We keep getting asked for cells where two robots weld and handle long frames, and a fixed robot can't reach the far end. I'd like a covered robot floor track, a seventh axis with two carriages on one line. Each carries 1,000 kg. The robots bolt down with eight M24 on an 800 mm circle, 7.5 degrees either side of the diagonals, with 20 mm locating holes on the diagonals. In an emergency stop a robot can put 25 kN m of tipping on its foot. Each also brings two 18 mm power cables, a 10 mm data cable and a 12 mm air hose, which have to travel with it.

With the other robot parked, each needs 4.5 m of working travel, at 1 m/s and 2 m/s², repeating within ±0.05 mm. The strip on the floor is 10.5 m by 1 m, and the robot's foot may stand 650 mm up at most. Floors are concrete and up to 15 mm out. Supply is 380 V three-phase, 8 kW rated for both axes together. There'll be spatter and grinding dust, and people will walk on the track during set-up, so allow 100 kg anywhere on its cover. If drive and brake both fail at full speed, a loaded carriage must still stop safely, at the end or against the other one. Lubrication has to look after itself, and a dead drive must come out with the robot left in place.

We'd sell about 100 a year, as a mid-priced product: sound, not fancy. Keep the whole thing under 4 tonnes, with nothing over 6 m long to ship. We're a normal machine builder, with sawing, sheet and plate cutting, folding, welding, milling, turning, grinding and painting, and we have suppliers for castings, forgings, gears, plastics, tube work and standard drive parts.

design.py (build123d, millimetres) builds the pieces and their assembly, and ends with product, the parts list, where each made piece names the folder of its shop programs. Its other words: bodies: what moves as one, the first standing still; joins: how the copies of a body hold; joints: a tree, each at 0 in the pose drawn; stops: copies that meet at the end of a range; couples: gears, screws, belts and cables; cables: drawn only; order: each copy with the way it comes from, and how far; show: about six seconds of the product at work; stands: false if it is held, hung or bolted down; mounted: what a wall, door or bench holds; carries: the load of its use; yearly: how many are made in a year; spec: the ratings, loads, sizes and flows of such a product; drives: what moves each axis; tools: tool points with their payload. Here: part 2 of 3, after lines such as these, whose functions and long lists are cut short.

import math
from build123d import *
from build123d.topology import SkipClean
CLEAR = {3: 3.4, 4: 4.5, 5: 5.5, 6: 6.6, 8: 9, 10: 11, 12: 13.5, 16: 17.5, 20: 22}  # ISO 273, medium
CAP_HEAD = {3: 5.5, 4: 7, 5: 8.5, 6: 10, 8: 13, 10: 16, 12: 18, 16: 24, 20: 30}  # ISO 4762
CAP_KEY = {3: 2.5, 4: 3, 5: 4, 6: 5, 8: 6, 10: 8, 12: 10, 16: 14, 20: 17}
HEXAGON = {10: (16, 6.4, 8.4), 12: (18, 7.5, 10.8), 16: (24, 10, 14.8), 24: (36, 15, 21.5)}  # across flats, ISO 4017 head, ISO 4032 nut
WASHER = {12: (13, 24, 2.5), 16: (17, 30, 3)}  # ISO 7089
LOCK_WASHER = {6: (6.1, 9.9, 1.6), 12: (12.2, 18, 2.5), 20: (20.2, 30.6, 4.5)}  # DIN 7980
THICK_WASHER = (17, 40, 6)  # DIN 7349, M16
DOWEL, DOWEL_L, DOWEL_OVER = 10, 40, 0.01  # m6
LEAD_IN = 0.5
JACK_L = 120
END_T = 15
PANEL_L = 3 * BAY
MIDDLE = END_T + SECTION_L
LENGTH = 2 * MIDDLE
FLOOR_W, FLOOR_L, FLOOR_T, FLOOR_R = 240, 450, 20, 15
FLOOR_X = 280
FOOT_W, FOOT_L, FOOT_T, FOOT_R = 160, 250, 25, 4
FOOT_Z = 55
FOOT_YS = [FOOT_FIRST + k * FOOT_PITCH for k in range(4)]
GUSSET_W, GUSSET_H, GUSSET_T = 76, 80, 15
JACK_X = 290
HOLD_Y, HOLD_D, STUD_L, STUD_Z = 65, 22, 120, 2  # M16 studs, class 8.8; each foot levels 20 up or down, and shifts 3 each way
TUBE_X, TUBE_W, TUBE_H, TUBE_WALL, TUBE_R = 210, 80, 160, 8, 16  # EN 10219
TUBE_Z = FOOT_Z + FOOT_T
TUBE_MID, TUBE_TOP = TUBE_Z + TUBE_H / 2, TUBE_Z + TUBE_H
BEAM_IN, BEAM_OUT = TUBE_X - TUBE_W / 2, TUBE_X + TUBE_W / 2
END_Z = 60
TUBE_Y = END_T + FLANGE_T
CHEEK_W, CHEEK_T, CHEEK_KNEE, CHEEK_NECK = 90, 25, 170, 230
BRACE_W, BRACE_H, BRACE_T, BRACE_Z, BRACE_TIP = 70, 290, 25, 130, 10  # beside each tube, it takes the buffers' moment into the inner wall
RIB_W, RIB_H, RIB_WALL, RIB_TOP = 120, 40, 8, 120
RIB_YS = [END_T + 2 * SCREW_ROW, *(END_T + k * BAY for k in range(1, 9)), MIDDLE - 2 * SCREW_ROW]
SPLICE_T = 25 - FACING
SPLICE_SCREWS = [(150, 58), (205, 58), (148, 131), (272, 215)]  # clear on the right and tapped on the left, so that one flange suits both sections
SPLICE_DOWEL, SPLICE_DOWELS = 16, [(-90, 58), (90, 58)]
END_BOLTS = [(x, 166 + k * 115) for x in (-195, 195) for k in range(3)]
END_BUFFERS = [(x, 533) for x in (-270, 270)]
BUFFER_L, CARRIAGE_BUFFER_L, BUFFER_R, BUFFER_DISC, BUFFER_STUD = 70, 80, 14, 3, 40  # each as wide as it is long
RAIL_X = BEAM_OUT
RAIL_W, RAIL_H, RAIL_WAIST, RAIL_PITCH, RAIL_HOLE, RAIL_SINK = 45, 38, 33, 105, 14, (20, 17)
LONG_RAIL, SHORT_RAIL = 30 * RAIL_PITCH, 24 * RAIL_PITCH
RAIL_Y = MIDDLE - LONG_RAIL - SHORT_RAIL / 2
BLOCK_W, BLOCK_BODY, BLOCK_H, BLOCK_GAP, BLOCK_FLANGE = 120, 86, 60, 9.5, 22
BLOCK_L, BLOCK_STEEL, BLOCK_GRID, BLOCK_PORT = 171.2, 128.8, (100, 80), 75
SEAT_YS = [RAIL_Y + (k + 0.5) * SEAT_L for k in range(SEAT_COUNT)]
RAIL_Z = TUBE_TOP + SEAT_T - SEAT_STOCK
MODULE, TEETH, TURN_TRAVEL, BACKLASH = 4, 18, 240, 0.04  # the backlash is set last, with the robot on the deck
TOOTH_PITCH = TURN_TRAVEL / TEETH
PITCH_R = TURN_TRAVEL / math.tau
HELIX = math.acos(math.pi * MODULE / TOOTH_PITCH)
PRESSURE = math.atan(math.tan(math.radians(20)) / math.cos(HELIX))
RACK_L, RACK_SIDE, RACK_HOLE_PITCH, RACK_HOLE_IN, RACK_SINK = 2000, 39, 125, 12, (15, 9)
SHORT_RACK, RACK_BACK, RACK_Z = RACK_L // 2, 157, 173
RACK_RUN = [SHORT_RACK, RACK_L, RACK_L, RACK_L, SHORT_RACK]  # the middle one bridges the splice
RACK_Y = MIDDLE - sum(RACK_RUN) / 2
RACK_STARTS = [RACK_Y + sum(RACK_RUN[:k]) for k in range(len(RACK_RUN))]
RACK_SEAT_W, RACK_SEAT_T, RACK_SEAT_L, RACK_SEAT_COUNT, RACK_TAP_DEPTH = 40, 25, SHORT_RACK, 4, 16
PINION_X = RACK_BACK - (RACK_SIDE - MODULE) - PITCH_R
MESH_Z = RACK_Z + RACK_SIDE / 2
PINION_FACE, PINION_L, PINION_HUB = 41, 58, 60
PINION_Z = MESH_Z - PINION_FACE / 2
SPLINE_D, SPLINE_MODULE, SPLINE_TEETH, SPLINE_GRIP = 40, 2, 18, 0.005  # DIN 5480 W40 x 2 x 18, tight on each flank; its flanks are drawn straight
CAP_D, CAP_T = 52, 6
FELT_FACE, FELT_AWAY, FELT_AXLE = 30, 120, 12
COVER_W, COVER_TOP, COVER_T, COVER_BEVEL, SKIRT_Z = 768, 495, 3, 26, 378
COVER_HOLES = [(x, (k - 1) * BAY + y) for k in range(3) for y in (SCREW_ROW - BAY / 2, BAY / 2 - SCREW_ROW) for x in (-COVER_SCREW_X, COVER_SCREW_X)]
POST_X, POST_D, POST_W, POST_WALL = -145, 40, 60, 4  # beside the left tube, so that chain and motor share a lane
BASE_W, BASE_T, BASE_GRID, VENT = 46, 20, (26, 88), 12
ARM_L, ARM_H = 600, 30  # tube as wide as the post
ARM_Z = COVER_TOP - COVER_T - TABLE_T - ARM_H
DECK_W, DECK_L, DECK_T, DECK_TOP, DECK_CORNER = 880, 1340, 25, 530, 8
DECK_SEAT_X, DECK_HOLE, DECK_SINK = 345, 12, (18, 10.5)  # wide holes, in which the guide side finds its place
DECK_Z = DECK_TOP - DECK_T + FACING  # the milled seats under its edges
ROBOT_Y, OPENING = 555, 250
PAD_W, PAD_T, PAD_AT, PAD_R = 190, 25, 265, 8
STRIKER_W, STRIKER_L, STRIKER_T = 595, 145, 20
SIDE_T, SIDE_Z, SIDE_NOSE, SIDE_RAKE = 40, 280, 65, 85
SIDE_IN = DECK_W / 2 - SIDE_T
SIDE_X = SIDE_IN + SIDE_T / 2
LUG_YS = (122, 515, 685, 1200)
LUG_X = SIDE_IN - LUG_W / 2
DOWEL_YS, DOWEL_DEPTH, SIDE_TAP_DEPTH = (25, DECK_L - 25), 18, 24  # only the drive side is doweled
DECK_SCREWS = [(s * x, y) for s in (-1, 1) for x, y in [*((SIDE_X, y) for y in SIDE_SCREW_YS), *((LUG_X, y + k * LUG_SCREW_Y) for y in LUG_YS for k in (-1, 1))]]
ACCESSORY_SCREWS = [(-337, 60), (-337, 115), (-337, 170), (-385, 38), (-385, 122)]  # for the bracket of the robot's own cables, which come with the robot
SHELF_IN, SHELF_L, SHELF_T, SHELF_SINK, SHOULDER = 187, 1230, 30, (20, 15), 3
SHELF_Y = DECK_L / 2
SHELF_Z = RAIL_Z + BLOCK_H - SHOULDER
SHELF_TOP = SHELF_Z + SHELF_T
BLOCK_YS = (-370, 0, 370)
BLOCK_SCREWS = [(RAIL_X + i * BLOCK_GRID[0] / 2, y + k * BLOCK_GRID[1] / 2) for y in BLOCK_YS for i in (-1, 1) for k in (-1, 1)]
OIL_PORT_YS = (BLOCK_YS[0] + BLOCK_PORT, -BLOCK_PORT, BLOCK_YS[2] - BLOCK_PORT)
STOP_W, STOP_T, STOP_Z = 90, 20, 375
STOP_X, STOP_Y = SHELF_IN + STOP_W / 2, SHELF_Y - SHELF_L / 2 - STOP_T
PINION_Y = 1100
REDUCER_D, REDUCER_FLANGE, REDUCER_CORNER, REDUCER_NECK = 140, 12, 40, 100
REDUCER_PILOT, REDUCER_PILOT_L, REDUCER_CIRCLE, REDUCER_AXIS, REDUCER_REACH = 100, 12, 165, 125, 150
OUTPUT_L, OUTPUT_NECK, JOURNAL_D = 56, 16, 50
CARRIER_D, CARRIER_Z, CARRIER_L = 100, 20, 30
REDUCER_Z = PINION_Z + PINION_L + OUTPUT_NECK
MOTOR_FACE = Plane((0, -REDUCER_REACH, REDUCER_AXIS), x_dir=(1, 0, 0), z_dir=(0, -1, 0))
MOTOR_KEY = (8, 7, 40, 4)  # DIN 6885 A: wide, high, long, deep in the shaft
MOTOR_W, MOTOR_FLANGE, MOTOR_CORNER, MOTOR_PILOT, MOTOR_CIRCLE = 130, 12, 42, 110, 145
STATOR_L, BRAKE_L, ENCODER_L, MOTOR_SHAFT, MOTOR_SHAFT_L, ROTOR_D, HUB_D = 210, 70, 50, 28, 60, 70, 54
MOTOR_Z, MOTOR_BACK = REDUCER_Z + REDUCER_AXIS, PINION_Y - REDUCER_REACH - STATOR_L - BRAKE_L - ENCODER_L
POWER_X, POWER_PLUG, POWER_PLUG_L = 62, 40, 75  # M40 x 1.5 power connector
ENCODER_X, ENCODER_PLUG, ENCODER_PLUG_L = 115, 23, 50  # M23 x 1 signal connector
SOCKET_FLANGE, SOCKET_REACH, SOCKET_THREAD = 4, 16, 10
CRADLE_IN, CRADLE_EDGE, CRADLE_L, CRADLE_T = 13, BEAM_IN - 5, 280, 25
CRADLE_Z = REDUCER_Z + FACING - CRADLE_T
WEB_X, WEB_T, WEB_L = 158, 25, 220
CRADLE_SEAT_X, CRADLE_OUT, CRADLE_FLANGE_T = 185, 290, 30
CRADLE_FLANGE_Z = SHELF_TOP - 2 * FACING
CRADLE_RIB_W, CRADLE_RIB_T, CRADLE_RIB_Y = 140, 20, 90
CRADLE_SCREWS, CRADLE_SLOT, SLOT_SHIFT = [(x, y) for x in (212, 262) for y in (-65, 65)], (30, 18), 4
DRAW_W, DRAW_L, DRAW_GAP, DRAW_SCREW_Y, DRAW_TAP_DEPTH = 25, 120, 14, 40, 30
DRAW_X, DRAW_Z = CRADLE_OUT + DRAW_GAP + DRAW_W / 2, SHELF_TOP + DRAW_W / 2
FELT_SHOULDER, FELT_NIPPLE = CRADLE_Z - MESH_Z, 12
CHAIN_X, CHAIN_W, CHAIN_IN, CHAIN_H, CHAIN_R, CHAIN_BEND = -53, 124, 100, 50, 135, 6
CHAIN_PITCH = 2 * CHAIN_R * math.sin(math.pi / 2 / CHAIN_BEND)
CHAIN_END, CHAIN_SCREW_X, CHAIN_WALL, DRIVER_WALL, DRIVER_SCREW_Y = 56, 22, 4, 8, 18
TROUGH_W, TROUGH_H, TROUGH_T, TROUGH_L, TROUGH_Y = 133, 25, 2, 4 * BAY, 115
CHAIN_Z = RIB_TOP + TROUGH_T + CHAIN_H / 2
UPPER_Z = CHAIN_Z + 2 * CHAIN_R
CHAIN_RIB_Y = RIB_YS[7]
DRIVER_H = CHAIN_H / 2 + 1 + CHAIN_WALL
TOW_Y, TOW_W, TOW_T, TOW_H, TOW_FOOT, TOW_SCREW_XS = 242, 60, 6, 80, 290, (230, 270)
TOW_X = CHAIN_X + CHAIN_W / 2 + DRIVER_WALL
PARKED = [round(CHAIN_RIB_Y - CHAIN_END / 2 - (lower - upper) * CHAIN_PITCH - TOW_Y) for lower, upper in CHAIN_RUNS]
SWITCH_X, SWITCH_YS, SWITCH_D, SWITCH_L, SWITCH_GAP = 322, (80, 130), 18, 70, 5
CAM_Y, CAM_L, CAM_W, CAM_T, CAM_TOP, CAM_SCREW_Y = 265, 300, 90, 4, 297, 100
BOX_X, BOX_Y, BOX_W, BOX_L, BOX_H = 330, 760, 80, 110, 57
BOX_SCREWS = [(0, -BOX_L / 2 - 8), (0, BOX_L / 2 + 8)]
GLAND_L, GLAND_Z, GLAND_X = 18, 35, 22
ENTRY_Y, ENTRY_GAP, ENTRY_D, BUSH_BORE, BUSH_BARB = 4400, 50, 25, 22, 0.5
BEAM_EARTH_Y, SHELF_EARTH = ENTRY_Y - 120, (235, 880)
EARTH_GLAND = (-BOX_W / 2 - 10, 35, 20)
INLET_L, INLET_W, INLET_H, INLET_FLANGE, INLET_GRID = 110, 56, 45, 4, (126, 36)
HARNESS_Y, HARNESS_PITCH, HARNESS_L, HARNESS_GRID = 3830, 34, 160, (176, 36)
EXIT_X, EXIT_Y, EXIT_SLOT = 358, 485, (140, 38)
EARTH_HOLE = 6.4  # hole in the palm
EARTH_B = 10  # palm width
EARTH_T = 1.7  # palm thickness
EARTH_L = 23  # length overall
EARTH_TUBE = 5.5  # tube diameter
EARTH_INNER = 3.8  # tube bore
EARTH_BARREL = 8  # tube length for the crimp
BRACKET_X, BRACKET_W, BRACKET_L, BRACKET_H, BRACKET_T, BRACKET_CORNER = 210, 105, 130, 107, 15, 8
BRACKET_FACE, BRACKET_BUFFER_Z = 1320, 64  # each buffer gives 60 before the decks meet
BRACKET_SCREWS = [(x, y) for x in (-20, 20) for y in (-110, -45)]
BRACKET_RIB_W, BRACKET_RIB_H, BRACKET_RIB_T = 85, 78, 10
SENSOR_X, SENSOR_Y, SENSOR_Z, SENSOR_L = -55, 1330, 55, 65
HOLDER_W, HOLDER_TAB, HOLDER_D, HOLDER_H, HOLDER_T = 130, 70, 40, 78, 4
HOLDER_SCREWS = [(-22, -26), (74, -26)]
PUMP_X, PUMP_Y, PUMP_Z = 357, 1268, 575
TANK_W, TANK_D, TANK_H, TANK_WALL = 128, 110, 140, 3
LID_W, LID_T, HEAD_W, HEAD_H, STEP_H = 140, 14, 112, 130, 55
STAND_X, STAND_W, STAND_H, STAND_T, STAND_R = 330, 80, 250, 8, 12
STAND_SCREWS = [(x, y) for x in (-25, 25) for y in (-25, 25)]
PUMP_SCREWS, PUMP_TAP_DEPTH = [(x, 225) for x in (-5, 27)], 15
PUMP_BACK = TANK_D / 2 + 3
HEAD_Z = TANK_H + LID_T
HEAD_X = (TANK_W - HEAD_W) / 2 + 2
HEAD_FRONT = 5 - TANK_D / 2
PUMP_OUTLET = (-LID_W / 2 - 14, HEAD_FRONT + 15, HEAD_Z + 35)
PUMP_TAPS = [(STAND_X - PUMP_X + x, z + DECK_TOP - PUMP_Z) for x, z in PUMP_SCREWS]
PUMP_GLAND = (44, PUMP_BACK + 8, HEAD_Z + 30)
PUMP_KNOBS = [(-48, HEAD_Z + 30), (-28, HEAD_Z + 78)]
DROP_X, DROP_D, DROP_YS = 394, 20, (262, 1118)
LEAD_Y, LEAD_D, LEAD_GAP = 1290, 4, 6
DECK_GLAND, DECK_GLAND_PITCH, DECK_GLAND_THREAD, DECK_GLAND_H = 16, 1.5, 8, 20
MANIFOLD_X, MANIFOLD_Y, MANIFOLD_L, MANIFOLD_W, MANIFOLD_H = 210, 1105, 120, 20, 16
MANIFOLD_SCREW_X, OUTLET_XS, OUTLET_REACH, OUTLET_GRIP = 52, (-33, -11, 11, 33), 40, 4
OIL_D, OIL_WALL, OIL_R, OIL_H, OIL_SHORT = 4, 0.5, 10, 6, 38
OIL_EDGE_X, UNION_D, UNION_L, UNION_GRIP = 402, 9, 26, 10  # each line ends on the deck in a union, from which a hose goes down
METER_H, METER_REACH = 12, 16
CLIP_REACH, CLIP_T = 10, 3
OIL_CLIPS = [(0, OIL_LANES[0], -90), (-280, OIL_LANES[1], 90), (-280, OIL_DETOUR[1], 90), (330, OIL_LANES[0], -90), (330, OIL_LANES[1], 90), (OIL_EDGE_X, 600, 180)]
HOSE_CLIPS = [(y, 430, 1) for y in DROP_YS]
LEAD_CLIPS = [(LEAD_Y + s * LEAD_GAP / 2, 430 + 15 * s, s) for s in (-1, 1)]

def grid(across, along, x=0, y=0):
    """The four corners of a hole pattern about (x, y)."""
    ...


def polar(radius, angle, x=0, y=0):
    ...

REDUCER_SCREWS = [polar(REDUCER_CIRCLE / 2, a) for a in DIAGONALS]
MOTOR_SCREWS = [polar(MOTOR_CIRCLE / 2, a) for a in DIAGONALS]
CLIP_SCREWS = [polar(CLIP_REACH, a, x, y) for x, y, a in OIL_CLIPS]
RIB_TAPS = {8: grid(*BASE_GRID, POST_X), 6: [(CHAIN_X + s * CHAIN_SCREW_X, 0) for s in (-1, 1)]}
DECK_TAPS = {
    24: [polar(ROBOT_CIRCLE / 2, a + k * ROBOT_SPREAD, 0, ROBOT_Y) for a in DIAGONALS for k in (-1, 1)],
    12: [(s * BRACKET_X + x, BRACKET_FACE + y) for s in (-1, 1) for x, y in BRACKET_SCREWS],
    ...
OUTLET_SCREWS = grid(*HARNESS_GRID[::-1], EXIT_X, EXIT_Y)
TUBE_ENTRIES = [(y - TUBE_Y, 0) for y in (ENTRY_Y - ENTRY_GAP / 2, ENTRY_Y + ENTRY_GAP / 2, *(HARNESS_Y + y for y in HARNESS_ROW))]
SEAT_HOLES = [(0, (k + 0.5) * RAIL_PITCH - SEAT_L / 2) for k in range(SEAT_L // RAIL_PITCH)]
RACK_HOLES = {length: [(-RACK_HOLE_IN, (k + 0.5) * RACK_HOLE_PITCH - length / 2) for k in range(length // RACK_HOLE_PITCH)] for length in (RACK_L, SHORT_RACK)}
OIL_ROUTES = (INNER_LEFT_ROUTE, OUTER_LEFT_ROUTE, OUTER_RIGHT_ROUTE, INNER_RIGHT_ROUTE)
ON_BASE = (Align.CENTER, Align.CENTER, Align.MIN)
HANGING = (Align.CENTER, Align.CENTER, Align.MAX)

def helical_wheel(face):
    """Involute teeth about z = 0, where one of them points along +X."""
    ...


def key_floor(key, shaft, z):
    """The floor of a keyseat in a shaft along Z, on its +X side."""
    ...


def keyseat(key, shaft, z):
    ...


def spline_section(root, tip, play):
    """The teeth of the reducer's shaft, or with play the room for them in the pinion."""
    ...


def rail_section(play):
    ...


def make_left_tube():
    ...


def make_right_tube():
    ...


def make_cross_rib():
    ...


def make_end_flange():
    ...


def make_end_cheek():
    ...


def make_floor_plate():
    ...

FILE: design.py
def make_guide_block():
    with BuildPart() as part:
        with Locations((0, 0, BLOCK_H)):
            Box(BLOCK_BODY, BLOCK_STEEL, BLOCK_H - BLOCK_GAP, align=HANGING)
            Box(BLOCK_W, BLOCK_STEEL, BLOCK_FLANGE, align=HANGING)
        chamfer(part.edges().filter_by(Axis.Y).group_by(Axis.Z)[-1], 1)
        with Locations((0, 0, BLOCK_GAP)):  # end caps with wipers
            Box(BLOCK_BODY - 2, BLOCK_L, BLOCK_H - BLOCK_GAP, align=ON_BASE)
        extrude(rail_section(0.03), BLOCK_L, both=True, mode=Mode.SUBTRACT)
        with Locations((0, 0, BLOCK_H)):
            with Locations(*grid(*BLOCK_GRID)):
                Hole(12 / 2, BLOCK_FLANGE)
            with Locations((0, -BLOCK_PORT), (0, BLOCK_PORT)):  # oil comes in from the shelf, through the block's own O-ring; the spare port stays shut
                Hole(1.5)
    return part.part


def make_rack(length):
    """Its back lies on x = 0; both ends cut through the middle of a gap."""
    lean, slope = RACK_SIDE * math.tan(HELIX), math.tan(PRESSURE)
    line = MODULE - RACK_SIDE
    flank = [(line + depth, TOOTH_PITCH / 4 - depth * slope) for depth in (-1.25 * MODULE, 1.25 * MODULE)]
    with BuildPart() as part:
        Box(RACK_SIDE, length, RACK_SIDE, align=(Align.MAX, Align.CENTER, Align.MIN))
        chamfer(part.edges().filter_by(Axis.Y).group_by(Axis.X)[-1], 1.5)
        with BuildSketch(), Locations(*((0, k * TOOTH_PITCH - (length + lean) / 2) for k in range(round(length / TOOTH_PITCH) + 1))):
            Polygon(*((x, -y) for x, y in flank), *reversed(flank), align=None)
        extrude(amount=math.hypot(lean, RACK_SIDE), dir=(0, math.sin(HELIX), math.cos(HELIX)), mode=Mode.SUBTRACT)
        with Locations((0, 0, RACK_SIDE)), Locations(*RACK_HOLES[length]):
            CounterBoreHole(CLEAR[8] / 2, RACK_SINK[0] / 2, RACK_SINK[1], RACK_SIDE)
    return part.part


def make_pinion():
    with BuildPart() as part:
        add(helical_wheel(PINION_FACE))
        with Locations((0, 0, PINION_FACE / 2)):
            Cylinder(PINION_HUB / 2, PINION_L - PINION_FACE, align=ON_BASE)
        extrude(spline_section(SPLINE_D / 2 - SPLINE_MODULE, SPLINE_D / 2, -SPLINE_GRIP), PINION_L, both=True, mode=Mode.SUBTRACT)
    return part.part


def make_felt_pinion():
    with BuildPart() as part:
        add(helical_wheel(FELT_FACE))
        Hole(FELT_AXLE / 2 + 0.05)
    return part.part


def make_felt_axle():
    with BuildPart() as part:
        Cylinder(FELT_AXLE / 2, FELT_FACE + 0.4)
        with Locations((0, 0, -FELT_FACE / 2 - 0.2)):
            Cylinder(FELT_AXLE, 3, align=HANGING)
        with BuildSketch(Plane.XY.offset(FELT_SHOULDER)):
            RegularPolygon(17 / 2, 6, major_radius=False)
        extrude(amount=FELT_FACE / 2 + 0.2 - FELT_SHOULDER)
        with Locations((0, 0, FELT_SHOULDER)):
            Cylinder(10 / 2, CRADLE_T, align=ON_BASE)
            Cylinder(7 / 2, CRADLE_T + FELT_NIPPLE, align=ON_BASE)
        Cylinder(1.5, FELT_SHOULDER + CRADLE_T + FELT_NIPPLE, align=ON_BASE, mode=Mode.SUBTRACT)  # oil way
        Cylinder(1, FELT_AXLE, rotation=(90, 0, 0), mode=Mode.SUBTRACT)
    return part.part


def make_reducer_housing():
    """Stands on its output flange; the motor comes on from -Y."""
    with BuildPart() as part:
        with Locations((0, 0, REDUCER_AXIS)):
            Box(REDUCER_D, REDUCER_D, REDUCER_D)
        chamfer(part.edges().filter_by(Axis.Z), REDUCER_CORNER)
        Cylinder(REDUCER_D / 2 - 5, REDUCER_AXIS, align=ON_BASE)
        with BuildSketch():
            RectangleRounded(REDUCER_D, REDUCER_D, REDUCER_FLANGE)
        extrude(amount=REDUCER_FLANGE)
        Cylinder(REDUCER_PILOT / 2 - 0.015, REDUCER_PILOT_L, align=HANGING)
        chamfer(part.faces().sort_by(Axis.Z)[0].edges(), 1)
        with Locations(MOTOR_FACE):
            Cylinder(REDUCER_NECK / 2, REDUCER_REACH - REDUCER_D / 2 + REDUCER_CORNER, align=HANGING)
            Box(MOTOR_W, MOTOR_W, 30, align=HANGING)
            Hole(MOTOR_PILOT / 2, 7)
            Hole(HUB_D / 2 + 1, MOTOR_SHAFT_L + 10.2)
            Hole(JOURNAL_D / 2 + 0.03, REDUCER_REACH + JOURNAL_D / 2 + 0.2)
            with Locations(*MOTOR_SCREWS):
                Hole(8 / 2, 20)
        Hole(JOURNAL_D / 2 + 0.03, REDUCER_AXIS - JOURNAL_D / 4)
        with Locations((0, 0, CARRIER_Z - 0.1)):
            Cylinder(CARRIER_D / 2 + 1, CARRIER_L + 0.2, align=ON_BASE, mode=Mode.SUBTRACT)
        with Locations(*REDUCER_SCREWS):
            Hole(CLEAR[10] / 2, REDUCER_FLANGE)
    return part.part


MOTOR_KEY_Z = 4 - MOTOR_SHAFT_L + MOTOR_KEY[2] / 2


def make_reducer_output():
    """Splined output shaft and planet carrier."""
    with BuildPart() as part:
        with BuildSketch(Plane.XY.offset(-OUTPUT_NECK)):
            add(spline_section(SPLINE_D / 2 - 1.2 * SPLINE_MODULE, SPLINE_D / 2 - 0.1 * SPLINE_MODULE, 0))
        extrude(amount=-OUTPUT_L)
        with BuildSketch(Plane.XZ), Locations((SPLINE_D / 2, -OUTPUT_NECK - OUTPUT_L)):  # lead-in
            Polygon((0, 0), (0, 2 * LEAD_IN), (-2 * LEAD_IN, 0), align=None)
        revolve(mode=Mode.SUBTRACT)
        with Locations((0, 0, -OUTPUT_NECK)):
            Cylinder(JOURNAL_D / 2, OUTPUT_NECK + REDUCER_AXIS - JOURNAL_D / 2 - 1, align=ON_BASE)
        with Locations((0, 0, CARRIER_Z)):
            Cylinder(CARRIER_D / 2, CARRIER_L, align=ON_BASE)
        with Locations((0, 0, -OUTPUT_NECK - OUTPUT_L)):
            Hole(12 / 2, 28)
    return part.part


def make_reducer_input():
    """Input shaft with the hub for the motor, in the motor's frame."""
    wide, high, _, deep = MOTOR_KEY
    with BuildPart() as part:
        with Locations((0, 0, -10)):
            Cylinder(HUB_D / 2, MOTOR_SHAFT_L, align=HANGING)
            Cylinder(JOURNAL_D / 2, REDUCER_REACH + JOURNAL_D / 2 - 10, align=HANGING)
        Hole(MOTOR_SHAFT / 2, MOTOR_SHAFT_L)
        Box(MOTOR_SHAFT / 2 + high - deep + 0.3, wide, MOTOR_SHAFT_L, align=(Align.MIN, Align.CENTER, Align.MAX), mode=Mode.SUBTRACT)
    return part.part


def motor_case(start, length):
    with BuildPart() as part:
        with BuildSketch(Plane.XY.offset(start)) as outline:
            Rectangle(MOTOR_W, MOTOR_W)
            chamfer(outline.vertices(), MOTOR_CORNER)
        extrude(amount=length)
    return part.part


def make_motor_stator():
    with BuildPart() as part:
        add(motor_case(0, STATOR_L))
        with BuildSketch():
            RectangleRounded(MOTOR_W, MOTOR_W, 8)
        extrude(amount=MOTOR_FLANGE)
        Cylinder(MOTOR_PILOT / 2 - 0.015, 6, align=HANGING)
        chamfer(part.faces().sort_by(Axis.Z)[0].edges(), 1)
        Hole(MOTOR_SHAFT / 2 + 0.03)
        with Locations((0, 0, STATOR_L / 2)):
            Cylinder(ROTOR_D / 2 + 0.7, STATOR_L - 59.8, mode=Mode.SUBTRACT)
        with Locations(*MOTOR_SCREWS):
            Hole(CLEAR[8] / 2)
    return part.part


def make_motor_brake():
    with BuildPart() as part:
        add(motor_case(STATOR_L, BRAKE_L))
        with Locations((0, 0, STATOR_L + BRAKE_L / 2)):
            Hole(MOTOR_SHAFT / 2 + 1)
            Cylinder(ROTOR_D / 2 + 16, 10.4, mode=Mode.SUBTRACT)
    return part.part


def make_motor_encoder():
    with BuildPart() as part:
        add(motor_case(STATOR_L + BRAKE_L, ENCODER_L))
        chamfer(part.faces().sort_by(Axis.Z)[-1].edges(), 5)
        with Locations((0, 0, STATOR_L + BRAKE_L)):
            Hole(MOTOR_SHAFT / 2 + 1, ENCODER_L / 2 + 1)
    return part.part


def make_motor_rotor():
    with BuildPart() as part:
        with Locations((0, 0, -MOTOR_SHAFT_L)):
            Cylinder(MOTOR_SHAFT / 2, MOTOR_SHAFT_L + STATOR_L + BRAKE_L + ENCODER_L / 2, align=ON_BASE)
        chamfer(part.faces().sort_by(Axis.Z)[0].edges(), 1)
        with Locations((0, 0, STATOR_L / 2)):  # magnets
            Cylinder(ROTOR_D / 2, STATOR_L - 60)
        with Locations((0, 0, STATOR_L + BRAKE_L / 2)):  # brake disc
            Cylinder(ROTOR_D / 2 + 15, 10)
        add(keyseat(MOTOR_KEY, MOTOR_SHAFT, MOTOR_KEY_Z), mode=Mode.SUBTRACT)
    return part.part


def make_motor_socket(size):
    """Straight flanged socket on the motor's back."""
    with BuildPart() as part:
        with BuildSketch():
            RectangleRounded(size + 4, size + 4, 3)
        extrude(amount=SOCKET_FLANGE)
        Cylinder(size / 2 + 1, SOCKET_REACH, align=ON_BASE)
        Cylinder(size / 2, SOCKET_REACH + SOCKET_THREAD, align=ON_BASE)
        with Locations((size / 4, 0, SOCKET_REACH + SOCKET_THREAD)):  # keyway
            Box(3, 3, 12, mode=Mode.SUBTRACT)
    return part.part


def make_motor_plug(size, length):
    with BuildPart() as part:
        Cylinder(size / 2 + 2, 22, align=ON_BASE)
        Cylinder(size / 2 - 0.5, length, align=ON_BASE)
        chamfer(part.faces().sort_by(Axis.Z)[-1].edges(), 3)
        Hole(size / 2, SOCKET_THREAD)
        with Locations((size / 4, 0, SOCKET_THREAD)):  # key
            Box(2.6, 2.6, 5, align=HANGING)
    return part.part


# ---------------------------------------------------------------- bought fittings
def chain_pins(lower, upper):
    """(y, z) of the chain's pins, from the fixed end round the bend to the carriage."""
    bend = [polar(CHAIN_R, -90 - 180 * k / CHAIN_BEND, -lower * CHAIN_PITCH, CHAIN_R) for k in range(CHAIN_BEND)]
    return [*((-k * CHAIN_PITCH, 0) for k in range(lower)), *bend, *(((k - lower) * CHAIN_PITCH, 2 * CHAIN_R) for k in range(upper + 1))]


def make_energy_chain(lower, upper):
    pins = chain_pins(lower, upper)
    links = [Location(((a[0] + b[0]) / 2, (a[1] + b[1]) / 2, 0), math.degrees(math.atan2(b[1] - a[1], b[0] - a[0]))) for a, b in zip(pins, pins[1:])]
    cheek = (CHAIN_W - CHAIN_IN) / 2
    with BuildPart() as part:
        with BuildSketch(Plane.YZ), Locations(*links), GridLocations(1, CHAIN_H - 3 * CHAIN_WALL, 1, 2):  # crossbars
            Rectangle(22, CHAIN_WALL)
        extrude(amount=CHAIN_IN / 2 + cheek / 2, both=True)
        for side in (-1, 1):
            for first, start in enumerate((CHAIN_IN / 2, CHAIN_IN / 2 + cheek / 3)):  # inner and outer links in turn
                with BuildSketch(Plane.YZ.offset(side * start)), Locations(*links[first::2]):
                    SlotCenterToCenter(CHAIN_PITCH, CHAIN_H - 2 + 2 * first)
                extrude(amount=side * cheek * 2 / 3)
            with BuildSketch(Plane.YZ.offset(side * CHAIN_W / 2)), Locations((CHAIN_END / 2, 0)):
                RectangleRounded(CHAIN_END + 40, CHAIN_H, CHAIN_WALL)
            extrude(amount=-side * cheek * 2 / 3)
        with BuildSketch(Plane.XY.offset(-CHAIN_H / 2)), Locations((0, CHAIN_END)):
            Rectangle(CHAIN_W, 28)
            with GridLocations(2 * CHAIN_SCREW_X, 1, 2, 1):
                Circle(CLEAR[6] / 2, mode=Mode.SUBTRACT)
        extrude(amount=CHAIN_WALL)
    return part.part


def make_chain_driver():
    """The chain's moving end bracket, which straddles the last link and is screwed to the tow arm. Its two pins are left off"""
    with BuildPart() as part:
        with Locations((CHAIN_W / 2 + DRIVER_WALL, 0, DRIVER_H)):
            Box(CHAIN_W + CHAIN_WALL + DRIVER_WALL, CHAIN_END + 40, CHAIN_H + CHAIN_WALL, align=(Align.MAX, Align.CENTER, Align.MAX))
        fillet(part.edges().filter_by(Axis.X).group_by(Axis.Z)[0], 18)
        with Locations((0, 0, DRIVER_H - CHAIN_WALL)):
            Box(CHAIN_W + 1, CHAIN_END + 40, CHAIN_H, align=HANGING, mode=Mode.SUBTRACT)
        with Locations(Plane.YZ.offset(CHAIN_W / 2 + DRIVER_WALL)), GridLocations(2 * DRIVER_SCREW_Y, 1, 2, 1):
            Hole(6 / 2, DRIVER_WALL)
    return part.part


def make_buffer(size):
    with BuildPart() as part:
        with Locations((0, 0, size)):
            Cylinder(size / 2, size - BUFFER_DISC, align=HANGING)
        fillet(part.faces().sort_by(Axis.Z)[-1].edges(), BUFFER_R)
        add(make_buffer_stud(size), mode=Mode.SUBTRACT)
    return part.part


def make_buffer_stud(size):
    """The steel disc and stud on which the buffer is cast."""
    with BuildPart() as part:
        Cylinder(size / 2, BUFFER_DISC, align=ON_BASE)
        Cylinder(12 / 2, BUFFER_STUD, align=HANGING)
        Cylinder(12 / 2, 2 * BUFFER_DISC, align=ON_BASE)
        with Locations((0, 0, 2 * BUFFER_DISC)):  # the foam grips this collar
            Cylinder(size / 2 - BUFFER_R, BUFFER_DISC, align=ON_BASE)
        chamfer(part.faces().sort_by(Axis.Z)[0].edges(), 1)
    return part.part


def make_barrel_sensor(length):
    """An M18 x 1 barrel with its sensing face on z = 0 and its M12 plug at the back."""
    with BuildPart() as part:
        Cylinder(SWITCH_D / 2, length - 10, align=ON_BASE)
        Cylinder(14 / 2, length, align=ON_BASE)
    return part.part


def make_junction_box():
    with BuildPart() as part:
        with BuildSketch():
            RectangleRounded(BOX_W, BOX_L, 6)
        extrude(amount=BOX_H)
        with BuildSketch():
            SlotOverall(BOX_L + 32, 16, rotation=90)
        extrude(amount=4)
        with Locations((-GLAND_X, 0, GLAND_Z), (GLAND_X, 0, GLAND_Z)):
            Cylinder(14 / 2, BOX_L + 2 * GLAND_L, rotation=(90, 0, 0))
        with Locations(Plane((-BOX_W / 2, 0, GLAND_Z), z_dir=(-1, 0, 0))):
            Cylinder(20 / 2, GLAND_L, align=ON_BASE)
        with Locations(Plane(EARTH_GLAND, z_dir=(1, 0, 0))):
            Cylinder(12 / 2, GLAND_L, align=ON_BASE)
        with Locations(*BOX_SCREWS):
            Hole(CLEAR[5] / 2)
    return part.part


def make_connector(length, screws, sockets=False):
    """Heavy-duty surface housing with its insert of pins or sockets; it is open toward its seat."""
    with BuildPart() as part:
        with BuildSketch():
            RectangleRounded(length, INLET_W, 6)
        extrude(amount=INLET_H)
        with BuildSketch():
            RectangleRounded(screws[0] + 14, INLET_W, 6)
        extrude(amount=INLET_FLANGE)
        with Locations((0, 0, 0), *([] if sockets else [(0, 0, INLET_H)])):
            Box(length - 12, INLET_W - 12, 30, mode=Mode.SUBTRACT)
        with Locations((0, 0, INLET_H - 15)), GridLocations(10, 12, length // 10 - 3, 3):
            Cylinder(1.25, 15 if sockets else 10, align=ON_BASE, mode=Mode.SUBTRACT if sockets else Mode.ADD)
        with Locations(*grid(*screws)):
            Hole(CLEAR[5] / 2)
    return part.part


def make_cable_bush():
    """Four barbed fingers catch behind the tube's wall."""
    bore, neck, behind = BUSH_BORE / 2, ENTRY_D / 2 - 0.1, -TUBE_WALL - 0.2
    with BuildPart() as part:
        with BuildSketch(Plane.XZ):
            Polygon((bore, 2), (bore, behind - 3), (neck - BUSH_BARB, behind - 3), (ENTRY_D / 2 + BUSH_BARB, behind), (neck, behind), (neck, 0), (neck + 3, 0), (neck + 3, 2), align=None)
        revolve()
        with PolarLocations(neck, 4):
            Box(8, 8, 2 * TUBE_WALL, align=HANGING, mode=Mode.SUBTRACT)
    return part.part


def make_deck_gland():
    """Its insert grips two leads."""
    with BuildPart() as part:
        with BuildSketch():
            RegularPolygon(20 / 2, 6, major_radius=False)
        extrude(amount=DECK_GLAND_H - 5)
        Cylinder(18 / 2, DECK_GLAND_H, align=ON_BASE)
        fillet(part.faces().sort_by(Axis.Z)[-1].edges(), 3)
        Cylinder(DECK_GLAND / 2, DECK_GLAND_THREAD, align=HANGING)
        with GridLocations(1, LEAD_GAP, 1, 2):
            Hole(LEAD_D / 2)
    return part.part


def make_earth_lug():
    end = EARTH_L - EARTH_B / 2
    with BuildPart() as lug:
        with BuildSketch():
            Circle(EARTH_B / 2)
            with Locations((EARTH_B / 4, 0)):
                Rectangle(EARTH_B / 2 + 0.2, EARTH_B)
            Circle(EARTH_HOLE / 2, mode=Mode.SUBTRACT)
        extrude(amount=EARTH_T)
        with BuildSketch(Plane.YZ.offset(EARTH_B / 2)):  # the flat palm opens into the tube
            with Locations((0, EARTH_T / 2)):
                RectangleRounded(EARTH_B, EARTH_T, 0.2 * EARTH_T)
        with BuildSketch(Plane.YZ.offset(end - EARTH_BARREL)):
            with Locations((0, EARTH_TUBE / 2)):
                RectangleRounded(EARTH_TUBE, EARTH_TUBE, EARTH_TUBE / 2 - 0.02)
        loft()
        with BuildSketch(Plane.YZ.offset(end - EARTH_BARREL)):
            with Locations((0, EARTH_TUBE / 2)):
                Circle(EARTH_TUBE / 2)
        extrude(amount=EARTH_BARREL)
        with BuildSketch(Plane.YZ.offset(end)):
            with Locations((0, EARTH_TUBE / 2)):
                Circle(EARTH_INNER / 2)
        extrude(amount=-EARTH_BARREL, mode=Mode.SUBTRACT)
        with Locations((end - EARTH_BARREL + 1.3, 0, EARTH_TUBE)):
            Cylinder(0.8, EARTH_TUBE, mode=Mode.SUBTRACT)  # sight hole
    return lug.part


def make_pump_tank():
    with BuildPart() as part:
        with BuildSketch():
            RectangleRounded(TANK_W, TANK_D, 12)
        extrude(amount=TANK_H)
        fillet(part.faces().sort_by(Axis.Z)[0].edges(), 5)
        with BuildSketch(Plane.XY.offset(TANK_WALL)):
            RectangleRounded(TANK_W - 2 * TANK_WALL, TANK_D - 2 * TANK_WALL, 12 - TANK_WALL)
        extrude(amount=TANK_H, mode=Mode.SUBTRACT)
    return part.part


def make_pump_head():
    with BuildPart() as part:
        with Locations((HEAD_X, HEAD_FRONT, HEAD_Z)):
            Box(HEAD_W, PUMP_BACK - HEAD_FRONT, HEAD_H, align=(Align.CENTER, Align.MIN, Align.MIN))
        fillet(part.edges().group_by(Axis.Z)[-1] + part.edges().filter_by(Axis.Z), 6)
        with Locations((-TANK_W / 2, HEAD_FRONT, HEAD_Z)):  # valve block
            Box(TANK_W / 2, TANK_D / 2, STEP_H, align=Align.MIN)
        with BuildSketch(Plane.XY.offset(TANK_H)):
            RectangleRounded(LID_W, 2 * PUMP_BACK, 10)
        extrude(amount=LID_T)
        with Locations(Plane(PUMP_OUTLET, z_dir=(1, 0, 0))):
            Cylinder(5, 25, align=ON_BASE)
        with Locations(Plane(PUMP_GLAND, z_dir=(0, -1, 0))):
            Cylinder(12 / 2, GLAND_L, align=ON_BASE)
        with Locations(Plane.XZ.offset(-PUMP_BACK)), Locations(*PUMP_TAPS):
            Hole(6 / 2, PUMP_TAP_DEPTH)
    return part.part


def make_pump_element():
    """Gear pump and strainer, which hang from the lid into the oil."""
    with BuildPart() as part:
        with BuildSketch(Plane.XY.offset(8)):
            RectangleRounded(TANK_W - 20, TANK_D - 20, 10)
        extrude(amount=TANK_H / 2)
        with Locations((0, 0, TANK_H)), GridLocations(TANK_W / 2.5, 1, 2, 1):
            Cylinder(16, TANK_H / 2, align=HANGING)
    return part.part


def make_pump_knob():
    with BuildPart() as part:
        Cylinder(13, 14, align=ON_BASE)
        fillet(part.faces().sort_by(Axis.Z)[-1].edges(), 3)
    return part.part


def make_oil_manifold():
    with BuildPart() as part:
        Box(MANIFOLD_L, MANIFOLD_W, MANIFOLD_H, align=ON_BASE)
        with Locations((0, 0, MANIFOLD_H / 2)):  # an inlet at either end, one of them plugged
            Cylinder(5, MANIFOLD_L + 20, rotation=(0, 90, 0))
        with BuildSketch(Plane.XZ), Locations(*((x, OIL_H) for x in OUTLET_XS)):
            RegularPolygon(5, 6, major_radius=False)
        extrude(amount=OUTLET_REACH)
        with Locations(Plane.XZ.offset(OUTLET_REACH)), Locations(*((x, OIL_H) for x in OUTLET_XS)):
            CounterBoreHole(OIL_D / 2 - OIL_WALL, OIL_D / 2, OUTLET_GRIP, OUTLET_REACH)
        with GridLocations(2 * MANIFOLD_SCREW_X, 1, 2, 1):
            Hole(CLEAR[5] / 2)
    return part.part


def make_oil_union():
    with BuildPart() as part:
        Cylinder(UNION_D / 2, UNION_L, align=HANGING)
        chamfer(part.edges().filter_by(GeomType.CIRCLE), LEAD_IN)
        with Locations(Plane.XY, Plane((0, 0, -UNION_L), z_dir=(0, 0, -1))):
            CounterBoreHole(OIL_D / 2 - OIL_WALL, OIL_D / 2, UNION_GRIP, UNION_L)
    return part.part


def make_oil_clip():
    """A half saddle over a tube that runs along Y."""
    with BuildPart() as part:
        with BuildSketch(Plane.XZ):
            SlotCenterToCenter(2 * OIL_H, OIL_D + 3, rotation=90)
            Rectangle(CLIP_REACH + 5, CLIP_T, align=Align.MIN)
            SlotCenterToCenter(2 * OIL_H, OIL_D, rotation=90, mode=Mode.SUBTRACT)
            Rectangle(4 * OIL_D, 2 * OIL_H, align=(Align.CENTER, Align.MAX), mode=Mode.SUBTRACT)
        extrude(amount=5, both=True)
        with Locations((CLIP_REACH, 0)):
            Hole(CLEAR[4] / 2)
    return part.part


def make_oil_meter():
    """Metering fitting M6 with three push-in ports for 4 mm hose; ports not in use are plugged."""
    with BuildPart() as part:
        with BuildSketch():
            RegularPolygon(6, 6, major_radius=False)
        extrude(amount=METER_H + 6)
        Cylinder(6 / 2, 7, align=HANGING)
        with Locations(*(Plane((0, 0, METER_H), z_dir=way) for way in ((1, 0, 0), (0, 1, 0), (0, -1, 0)))), Locations((0, 0, METER_REACH)):
            Cylinder(4, METER_REACH - 4.5, align=HANGING)
    return part.part


# ---------------------------------------------------------------- fasteners
def make_cap_screw(size, length):
    with BuildPart() as part:
        Cylinder(CAP_HEAD[size] / 2, size, align=ON_BASE)
        Cylinder(size / 2, length, align=HANGING)
        with BuildSketch(Plane.XY.offset(size)):
            RegularPolygon(CAP_KEY[size] / 2, 6, major_radius=False)
        extrude(amount=-0.55 * size, mode=Mode.SUBTRACT)
    return part.part


def make_button_screw(length):
    """ISO 7380 M6."""
    with BuildPart() as part:
        with BuildSketch(Plane.XZ):
            with BuildLine():
                Polyline((2.4, 3.3), (0, 3.3), (0, -length), (3, -length), (3, 0), (5.25, 0), (5.25, 0.5))
                RadiusArc((5.25, 0.5), (2.4, 3.3), -6)
            make_face()
        revolve()
        with BuildSketch(Plane.XY.offset(3.3)):
            RegularPolygon(2, 6, major_radius=False)
        extrude(amount=-2.1, mode=Mode.SUBTRACT)
    return part.part


def make_hex_bolt(size, length):
    flats, head, _ = HEXAGON[size]
    with BuildPart() as part:
        with BuildSketch():
            RegularPolygon(flats / 2, 6, major_radius=False)
        extrude(amount=head)
        Cylinder(size / 2, length, align=HANGING)
    return part.part


def make_nut(size, flats, height):
    with BuildPart() as part:
        with BuildSketch():
            RegularPolygon(flats / 2, 6, major_radius=False)
        extrude(amount=height)
        Hole(size / 2)
    return part.part


def make_stud(size, length):
    with BuildPart() as part:
        Cylinder(size / 2, length, align=HANGING)
        chamfer(part.faces().sort_by(Axis.Z)[0].edges(), LEAD_IN)
    return part.part


def make_washer(bore, outside, thickness):
    """Lock washers are drawn pressed flat and without their split"""
    with BuildPart() as part:
        Cylinder(outside / 2, thickness, align=ON_BASE)
        Hole(bore / 2)
    return part.part


def make_key(key, edge):
    wide, high, long, _ = key
    with BuildPart() as part:
        with BuildSketch():
            SlotOverall(long, wide)
        extrude(amount=high)
        chamfer(part.edges().filter_by(Axis.Z, reverse=True), edge)
    return part.part


def make_dowel(size):
    with BuildPart() as part:
        Cylinder((size + DOWEL_OVER) / 2, DOWEL_L, align=ON_BASE)
        chamfer(part.edges().filter_by(GeomType.CIRCLE), size / 10)
    return part.part


def make_pull_dowel():
    """ISO 8735: it is drawn by the M6 thread in its top."""
    with BuildPart() as part:
        add(make_dowel(DOWEL))
        with Locations((0, 0, DOWEL_L)):
            Hole(6 / 2, 16)
    return part.part


# ---------------------------------------------------------------- where the copies stand
ENDS, SIDES = (0, 1), (-1, 1)  # near end and carriage A, far end and carriage B; left, right
TO_NEAR, TO_FAR, TO_RIGHT, TO_LEFT, TO_FLOOR = Rot(90, 0, 0), Rot(-90, 0, 0), Rot(0, 90, 0), Rot(0, -90, 0), Rot(180, 0, 0)
LENGTHWISE = Plane.YZ.location
LEFT_WALL = Plane((0, 0, 0), x_dir=(0, 1, 0), z_dir=(-1, 0, 0)).location
ALONG = Rot(0, 0, -90)


def spot(end, x, y, z):
    """A point of the track, y from that end."""
    return x, LENGTH - y if end else y, z


def ride(end, x, y, z):
    """A point of a carriage, y from its outer edge."""
    return spot(end, x, PARKED[end] + y, z)


def turned(yes):
    return Rot(0, 0, 180 * yes)


def both(frames, *places):
    return [frame * place for frame in frames for place in places]


def at(spots, z=0):
    return [Pos(x, y, z) for x, y in spots]


def fixed(spots, z, turn=Location()):
    return [Pos(spot(end, x, y, z)) * turn for end in ENDS for x, y in spots]


def riding(spots, z, turn=Location()):
    return [Pos(ride(end, x, y, z)) * turn for end in ENDS for x, y in spots]


def facing_out(spots, z):
    """Places on both carriages whose z points to their own end of the track."""
    return [Pos(ride(end, x, y, z)) * turned(end) * TO_NEAR for end in ENDS for x, y in spots]


def oil_ports(end, side):
    """y of the metering fittings on a shelf. Both carriages have the same guide shelf, so on A it lies end for end."""
    return sorted(SHELF_Y + (-y if side < 0 and not end else y) for y in OIL_PORT_YS)


def union(route):
    """The place of the union on an oil line's end."""
    way = (Vector(route[-1]) - Vector(route[-2])).normalized()
    return Plane(Vector(route[-1]) - way * UNION_GRIP, z_dir=-way).location


def meshed(end, y, z):
    """A wheel's place, turned so that its teeth stand in the rack's gaps."""
    point = ride(end, PINION_X, y, z)
    return Pos(point) * Rot(0, 0, -math.degrees((point[1] - RACK_Y) % TOOTH_PITCH / PITCH_R))


SECTIONS = [Pos(spot(end, 0, 0, 0)) * turned(end) for end in ENDS]
FEET = [Pos(spot(end, 0, y, 0)) * turned(s < 0) for end in ENDS for s in SIDES for y in FOOT_YS]
SPLICES = both(SECTIONS, Pos(0, MIDDLE) * TO_NEAR)
RIBS = fixed([(0, y) for y in RIB_YS], RIB_TOP)
PANELS = at([(0, END_T + (k + 0.5) * PANEL_L) for k in range(6)], COVER_TOP)
INLETS, ROBOT_INLETS = (fixed([(-BEAM_OUT, y)], TUBE_MID, LEFT_WALL) for y in (ENTRY_Y, HARNESS_Y))
DECKS = [Pos(ride(end, 0, 0, DECK_TOP)) * turned(end) for end in ENDS]
SHELVES = [Pos(ride(end, 0, SHELF_Y, SHELF_Z)) * turned(s < 0) for end in ENDS for s in SIDES]
CRADLES = riding([(0, PINION_Y)], 0)
REDUCERS = [Pos(ride(end, PINION_X, PINION_Y, REDUCER_Z)) * turned(end) for end in ENDS]
OUTPUTS = [meshed(end, PINION_Y, REDUCER_Z) for end in ENDS]
MOTORS = both(REDUCERS, MOTOR_FACE.location)
POWER_SOCKETS, ENCODER_SOCKETS = (facing_out([(x, MOTOR_BACK)], MOTOR_Z) for x in (POWER_X, ENCODER_X))
BRACKETS = both(DECKS, *(Pos(s * BRACKET_X, BRACKET_FACE) for s in SIDES))
BUFFERS = both(SECTIONS, *(Pos(x, END_T, z) * TO_FAR for x, z in END_BUFFERS))
STOPS = facing_out([(s * STOP_X, STOP_Y) for s in SIDES], STOP_Z)
# Each carriage's buffers, two on its stop plates and two on its brackets, with the plate that each stands on
CARRIAGE_BUFFERS = [(place * seat, wall) for end in ENDS for places, seat, wall in ((STOPS, Location(), STOP_T), (BRACKETS, Pos(0, 0, BRACKET_BUFFER_Z) * TO_FAR, BRACKET_T))
                    for place in places[2 * end:2 * end + 2]]
HOLDERS = both(DECKS, Pos(SENSOR_X, SENSOR_Y))
STANDS = riding([(STAND_X, PUMP_Y)], DECK_TOP)
PUMPS = riding([(PUMP_X, PUMP_Y)], PUMP_Z)
EARTHS = [Pos(spot(end, -BEAM_IN, BEAM_EARTH_Y, TUBE_MID)) * LENGTHWISE * turned(end) for end in ENDS] + [Pos(ride(end, *SHELF_EARTH, SHELF_TOP)) * turned(end) * ALONG for end in ENDS]
SIDE_CLIPS = [Plane(ride(end, side * SIDE_IN, y, z), x_dir=(0, -s if end else s, 0), z_dir=(-side, 0, 0)).location
              for end in ENDS for side, clips in zip(SIDES, (HOSE_CLIPS, HOSE_CLIPS + LEAD_CLIPS)) for y, z, s in clips]
CHAIN_SCREW_XS = [x for x, _ in RIB_TAPS[6]]

PLACES = {
    "Floor plate": both(FEET, Pos(FLOOR_X, 0)),
    "Left tube": [Pos(spot(end, -TUBE_X, TUBE_Y, TUBE_MID)) * Rot(180 * end, 0, 0) for end in ENDS],
    "Right tube": [Pos(spot(end, TUBE_X, TUBE_Y, TUBE_MID)) * Rot(180 * end, 0, 0) for end in ENDS],
    "Cross rib": RIBS,
    "End flange": both(SECTIONS, Pos(0, TUBE_Y) * TO_NEAR),
    "End cheek": [Pos(s * (BEAM_OUT + CHEEK_T / 2), 0) * section * Pos(-CHEEK_T / 2, END_T, END_Z) * LENGTHWISE for section in SECTIONS for s in SIDES],
    "End brace": [Pos(s * (BEAM_IN - BRACE_T / 2), 0) * section * Pos(-BRACE_T / 2, TUBE_Y, BRACE_Z) * LENGTHWISE for section in SECTIONS for s in SIDES],
    "Foot plate": both(FEET, Pos(JACK_X, 0, FOOT_Z)),
    "Foot gusset": both(FEET, *(Pos(BEAM_OUT, y, TUBE_Z) * TO_NEAR for y in (GUSSET_T - FOOT_L / 2, FOOT_L / 2))),
    "Rail seat": fixed([(RAIL_X, y) for y in SEAT_YS], RAIL_Z),
    "Plain seat": fixed([(-RAIL_X, y) for y in SEAT_YS], RAIL_Z, turned(True)),

    "Rack seat": fixed([(RACK_BACK, RACK_Y + (k + 0.5) * RACK_SEAT_L) for k in range(RACK_SEAT_COUNT)], RACK_Z),
    **{name: [Pos(RACK_BACK, y + size / 2, RACK_Z) for y, size in zip(RACK_STARTS, RACK_RUN) if size == length] for name, length in (("Rack", RACK_L), ("Short rack", SHORT_RACK))},
    "Jack screw": both(FEET, Pos(JACK_X, 0, FLOOR_T + JACK_L)),
    "Jack nut": both(FEET, Pos(JACK_X, 0, TUBE_Z)),
    "Foot washer": both(FEET, *(Pos(JACK_X, s * HOLD_Y, TUBE_Z) for s in SIDES)),
    "Foot stud": both(FEET, *(Pos(JACK_X, s * HOLD_Y, STUD_Z + STUD_L) for s in SIDES)),
    "Foot nut": both(FEET, *(Pos(JACK_X, s * HOLD_Y, TUBE_Z + THICK_WASHER[2]) for s in SIDES)),
    "Splice plate": SPLICES,
    "Splice screw": both(SPLICES, *at(SPLICE_SCREWS, SPLICE_T)),
    "Splice dowel": both(SPLICES[:1], *at(SPLICE_DOWELS, -DOWEL_L / 2)),
    "Long rail": [Pos(s * RAIL_X, RAIL_Y + (s > 0) * SHORT_RAIL + k * LONG_RAIL, RAIL_Z) for s in SIDES for k in range(2)],
    "Short rail": [Pos(s * RAIL_X, RAIL_Y + (s < 0) * 2 * LONG_RAIL, RAIL_Z) for s in SIDES],
    "Chain trough": [Pos(spot(end, CHAIN_X, TROUGH_Y + (k + 0.5) * TROUGH_L, RIB_TOP)) * turned(not end) * ALONG for end in ENDS for k in range(2)],
    "Trough screw": fixed([(x, y) for y in RIB_YS[1:9] if y != CHAIN_RIB_Y for x in CHAIN_SCREW_XS], RIB_TOP + TROUGH_T),
    "Energy chain A": [Pos(spot(0, CHAIN_X, CHAIN_RIB_Y - CHAIN_END, CHAIN_Z))],
    "Energy chain B": [Pos(spot(1, CHAIN_X, CHAIN_RIB_Y - CHAIN_END, CHAIN_Z)) * turned(True)],
    "Chain screw": fixed([(x, CHAIN_RIB_Y) for x in CHAIN_SCREW_XS], RIB_TOP + TROUGH_T + CHAIN_WALL),
    "Switch cam": fixed([(BEAM_OUT, CAM_Y)], TUBE_MID, LENGTHWISE),
    "Cam screw": fixed([(BEAM_OUT + CAM_T, CAM_Y + s * CAM_SCREW_Y) for s in SIDES], TUBE_MID, TO_RIGHT),
    "Inlet connector": INLETS,
    "Robot inlet": ROBOT_INLETS,
    "Inlet screw": both(INLETS, *at(grid(*INLET_GRID), INLET_FLANGE)) + both(ROBOT_INLETS, *at(grid(*HARNESS_GRID), INLET_FLANGE)),
    "Cable bush": fixed([(-BEAM_IN, TUBE_Y + y) for y, _ in TUBE_ENTRIES], TUBE_MID, TO_RIGHT) + fixed([(-BEAM_OUT, TUBE_Y + y) for y, _ in TUBE_ENTRIES], TUBE_MID, TO_LEFT),
    "Earth lug": EARTHS,
    "Earth washer": both(EARTHS, Pos(0, 0, EARTH_T)),
    "Earth screw": both(EARTHS, Pos(0, 0, EARTH_T + LOCK_WASHER[6][2])),
    "Support base": both(RIBS, Pos(POST_X, 0)),
    "Support post": both(RIBS, Pos(POST_X, 0, BASE_T)),
    "Support arm": both(RIBS, Pos(0, 0, ARM_Z + ARM_H / 2 - RIB_TOP)),
    "Support plate": both(RIBS, Pos(0, 0, ARM_Z + ARM_H - RIB_TOP)),
    "Support screw": both(RIBS, *at(RIB_TAPS[8], BASE_T)),
    "Cover panel": both(PANELS, Pos(0, 0, -COVER_T) * ALONG),
    "Cover screw": both(PANELS, *at(COVER_HOLES)),
    "End plate": both(SECTIONS, Pos(0, END_T) * TO_NEAR),
    "End washer": both(SECTIONS, *(Pos(x, 0, z) * TO_NEAR for x, z in END_BOLTS)),
    "End screw": both(SECTIONS, *(Pos(x, -LOCK_WASHER[20][2], z) * TO_NEAR for x, z in END_BOLTS)),
    "Buffer": BUFFERS,
    "Buffer stud": BUFFERS,
    "Buffer washer": both(BUFFERS, TO_FLOOR * Pos(0, 0, END_T)),
    "Buffer nut": both(BUFFERS, TO_FLOOR * Pos(0, 0, END_T + WASHER[12][2])),
}
PLACES["Rail screw"] = both(PLACES["Plain seat"] + PLACES["Rail seat"], *at(SEAT_HOLES, RAIL_H - RAIL_SINK[1]))
PLACES["Rack screw"] = both(PLACES["Rack seat"], *at(RACK_HOLES[RACK_SEAT_L], RACK_SIDE - RACK_SINK[1]))

RIDERS = {
    "Guide block": riding([(s * RAIL_X, SHELF_Y + y) for s in SIDES for y in BLOCK_YS], RAIL_Z),
    "Guide shelf": SHELVES[0::2],
    "Stop plate": both(STOPS, Pos(0, 0, -STOP_T)),
    "Right side plate": both(DECKS, Pos(SIDE_IN, 0, SIDE_Z - DECK_TOP) * LENGTHWISE),
    "Left side plate": both(DECKS, Pos(-SIDE_IN, 0, SIDE_Z - DECK_TOP) * LENGTHWISE),
    "Deck lug": [Pos(ride(end, s * LUG_X, y, DECK_Z)) * turned(s < 0) for end in ENDS for s in SIDES for y in LUG_YS],
    "Lead clip": SIDE_CLIPS,
    "Lead clip screw": both(SIDE_CLIPS, Pos(CLIP_REACH, 0, CLIP_T)),
    "Block screw": both(SHELVES, *at(BLOCK_SCREWS, SHELF_T - SHELF_SINK[1])),
    "Robot outlet": riding([(EXIT_X, EXIT_Y)], SHELF_Z, ALONG * TO_FLOOR),
    "Outlet screw": riding(OUTLET_SCREWS, SHELF_Z - INLET_FLANGE, TO_FLOOR),
    "Carriage buffer": [place for place, _ in CARRIAGE_BUFFERS],
    "Carriage buffer stud": [place for place, _ in CARRIAGE_BUFFERS],
    "Carriage buffer washer": [place * TO_FLOOR * Pos(0, 0, wall) for place, wall in CARRIAGE_BUFFERS],
    "Carriage buffer nut": [place * TO_FLOOR * Pos(0, 0, wall + WASHER[12][2]) for place, wall in CARRIAGE_BUFFERS],
    "Oil meter": [Pos(ride(end, s * RAIL_X, y, SHELF_TOP)) * turned(s < 0) for end in ENDS for s in SIDES for y in oil_ports(end, s)],
    "Cradle plate": both(CRADLES, Pos(PINION_X, 0, CRADLE_Z)),
    "Cradle web": both(CRADLES, Pos(WEB_X, 0, CRADLE_Z + CRADLE_T) * LENGTHWISE),
    "Cradle flange": both(CRADLES, Pos(0, 0, CRADLE_FLANGE_Z)),
    "Cradle rib": both(CRADLES, *(Pos(WEB_X, s * CRADLE_RIB_Y - CRADLE_RIB_T / 2, CRADLE_Z + CRADLE_T) * turned(True) * TO_NEAR for s in SIDES)),
    "Cradle washer": both(CRADLES, *at(CRADLE_SCREWS, CRADLE_FLANGE_Z + CRADLE_FLANGE_T)),
    "Cradle screw": both(CRADLES, *at(CRADLE_SCREWS, CRADLE_FLANGE_Z + CRADLE_FLANGE_T + WASHER[16][2])),
    "Draw block": both(CRADLES, Pos(DRAW_X, 0, SHELF_TOP)),
    "Draw block screw": both(CRADLES, *(Pos(DRAW_X, s * DRAW_SCREW_Y, SHELF_TOP + DRAW_W) for s in SIDES)),
    "Draw screw": both(CRADLES, Pos(DRAW_X + DRAW_W / 2, 0, DRAW_Z) * TO_RIGHT),
    "Draw nut": both(CRADLES, Pos(DRAW_X - DRAW_W / 2, 0, DRAW_Z) * TO_LEFT),
    "Reducer housing": REDUCERS,
    "Reducer screw": both(REDUCERS, *at(REDUCER_SCREWS, REDUCER_FLANGE)),
    "Motor stator": MOTORS,
    "Motor brake": MOTORS,
    "Motor encoder": MOTORS,
    "Motor socket": POWER_SOCKETS,
    "Motor plug": both(POWER_SOCKETS, Pos(0, 0, SOCKET_REACH)),
    "Encoder socket": ENCODER_SOCKETS,
    "Encoder plug": both(ENCODER_SOCKETS, Pos(0, 0, SOCKET_REACH)),
    "Motor screw": both(MOTORS, *at(MOTOR_SCREWS, MOTOR_FLANGE)),
    "Felt axle": riding([(PINION_X, PINION_Y + FELT_AWAY)], MESH_Z),
    "Tow arm": riding([(0, TOW_Y)], SHELF_TOP, ALONG),
    "Tow screw": riding([(x, TOW_Y) for x in TOW_SCREW_XS], SHELF_TOP + TOW_T),
    "Chain driver": riding([(CHAIN_X, TOW_Y)], UPPER_Z),
    "Driver screw": riding([(TOW_X + TOW_T, TOW_Y + s * DRIVER_SCREW_Y) for s in SIDES], UPPER_Z, TO_RIGHT),
    "Proximity switch": riding([(SWITCH_X, y) for y in SWITCH_YS], CAM_TOP + SWITCH_GAP),
    "Switch nut": riding([(SWITCH_X, y) for y in SWITCH_YS], SHELF_TOP),
    "Junction box": riding([(BOX_X, BOX_Y)], SHELF_TOP),
    "Box screw": riding([(BOX_X + x, BOX_Y + y) for x, y in BOX_SCREWS], SHELF_TOP + 4),
    "Deck": both(DECKS, Pos(0, 0, -DECK_T)),
    "Robot pad": both(DECKS, *(Pos(0, ROBOT_Y) * Rot(0, 0, 90 * k) * Pos(PAD_AT, PAD_AT) for k in range(4))),
    "Striker": both(DECKS, Pos(0, STRIKER_L / 2)),
    "Deck screw": both(DECKS, *at(DECK_SCREWS, -DECK_SINK[1])),
    "Deck dowel": riding([(SIDE_X, y) for y in DOWEL_YS], DECK_Z - DOWEL_DEPTH),
    "Accessory screw": both(DECKS, *at(ACCESSORY_SCREWS)),
    "Bracket base": BRACKETS,
    "Bracket upright": both(BRACKETS, Pos(0, 0, BRACKET_T) * TO_NEAR),
    "Bracket rib": both(BRACKETS, *(Pos(x, -BRACKET_T, BRACKET_T) * turned(True) * LENGTHWISE for x in (BRACKET_RIB_T - BRACKET_W / 2, BRACKET_W / 2))),
    "Bracket screw": both(BRACKETS, *at(BRACKET_SCREWS, BRACKET_T)),
    "Sensor holder": HOLDERS,
    "Holder screw": both(HOLDERS, *at(HOLDER_SCREWS, HOLDER_T)),
    "Distance sensor": both(HOLDERS, Pos(0, 20, SENSOR_Z) * TO_NEAR),
    "Sensor nut": both(HOLDERS, Pos(0, 0, SENSOR_Z) * TO_NEAR, Pos(0, HOLDER_T, SENSOR_Z) * TO_FAR),
    "Pump stand": STANDS,
    "Stand screw": both(STANDS, *at(STAND_SCREWS, STAND_T)),
    "Pump head": PUMPS,
    "Pump tank": PUMPS,
    "Pump element": PUMPS,
    "Pump knob": both(PUMPS, *(Pos(x, HEAD_FRONT, z) * TO_NEAR for x, z in PUMP_KNOBS)),
    "Pump screw": both(STANDS, *(Pos(x, PUMP_BACK + STAND_T, z) * TO_FAR for x, z in PUMP_SCREWS)),
    "Oil manifold": both(DECKS, Pos(MANIFOLD_X, MANIFOLD_Y)),
    "Manifold screw": both(DECKS, *at(DECK_TAPS[5], MANIFOLD_H)),
    "Inner left oil line": DECKS,
    "Outer left oil line": DECKS,
    "Outer right oil line": DECKS,
    "Inner right oil line": DECKS,
    "Oil union": both(DECKS, *map(union, OIL_ROUTES)),
    "Deck gland": riding([(DROP_X, LEAD_Y)], DECK_TOP),
    "Oil clip": both(DECKS, *(Pos(x, y) * Rot(0, 0, a) for x, y, a in OIL_CLIPS)),
    "Clip screw": both(DECKS, *at(CLIP_SCREWS, CLIP_T)),
}
ON_PINION = {
    "Reducer output": OUTPUTS,
    "Pinion": both(OUTPUTS, Pos(0, 0, MESH_Z - REDUCER_Z)),
    "Pinion cap": both(OUTPUTS, Pos(0, 0, PINION_Z - CAP_T - REDUCER_Z)),
    "Pinion washer": both(OUTPUTS, Pos(0, 0, PINION_Z - CAP_T - REDUCER_Z) * TO_FLOOR),
    "Pinion bolt": both(OUTPUTS, Pos(0, 0, PINION_Z - CAP_T - LOCK_WASHER[12][2] - REDUCER_Z) * TO_FLOOR),
}
ON_ROTOR = {"Motor rotor": MOTORS, "Motor key": both(MOTORS, key_floor(MOTOR_KEY, MOTOR_SHAFT, MOTOR_KEY_Z).location), "Reducer input": MOTORS}
ON_FELT = {"Felt pinion": [meshed(end, PINION_Y + FELT_AWAY, MESH_Z) for end in ENDS]}
DRIVE_SHELVES = ("Drive shelf", "Far drive shelf")
PLACES |= RIDERS | ON_PINION | ON_ROTOR | ON_FELT | {name: [place] for name, place in zip(DRIVE_SHELVES, SHELVES[1::2])}


def placed(name, piece):
    return [place * piece for place in PLACES[name]]


if __name__ == "__main__":
    assembly = Compound(children=[
        *placed("Floor plate", make_floor_plate()),  # Floor plate
        *placed("Left tube", make_left_tube()),  # Left tube
        *placed("Right tube", make_right_tube()),  # Right tube
        *placed("Cross rib", make_cross_rib()),  # Cross rib
        *placed("End flange", make_end_flange()),  # End flange
        *placed("End cheek", make_end_cheek()),  # End cheek
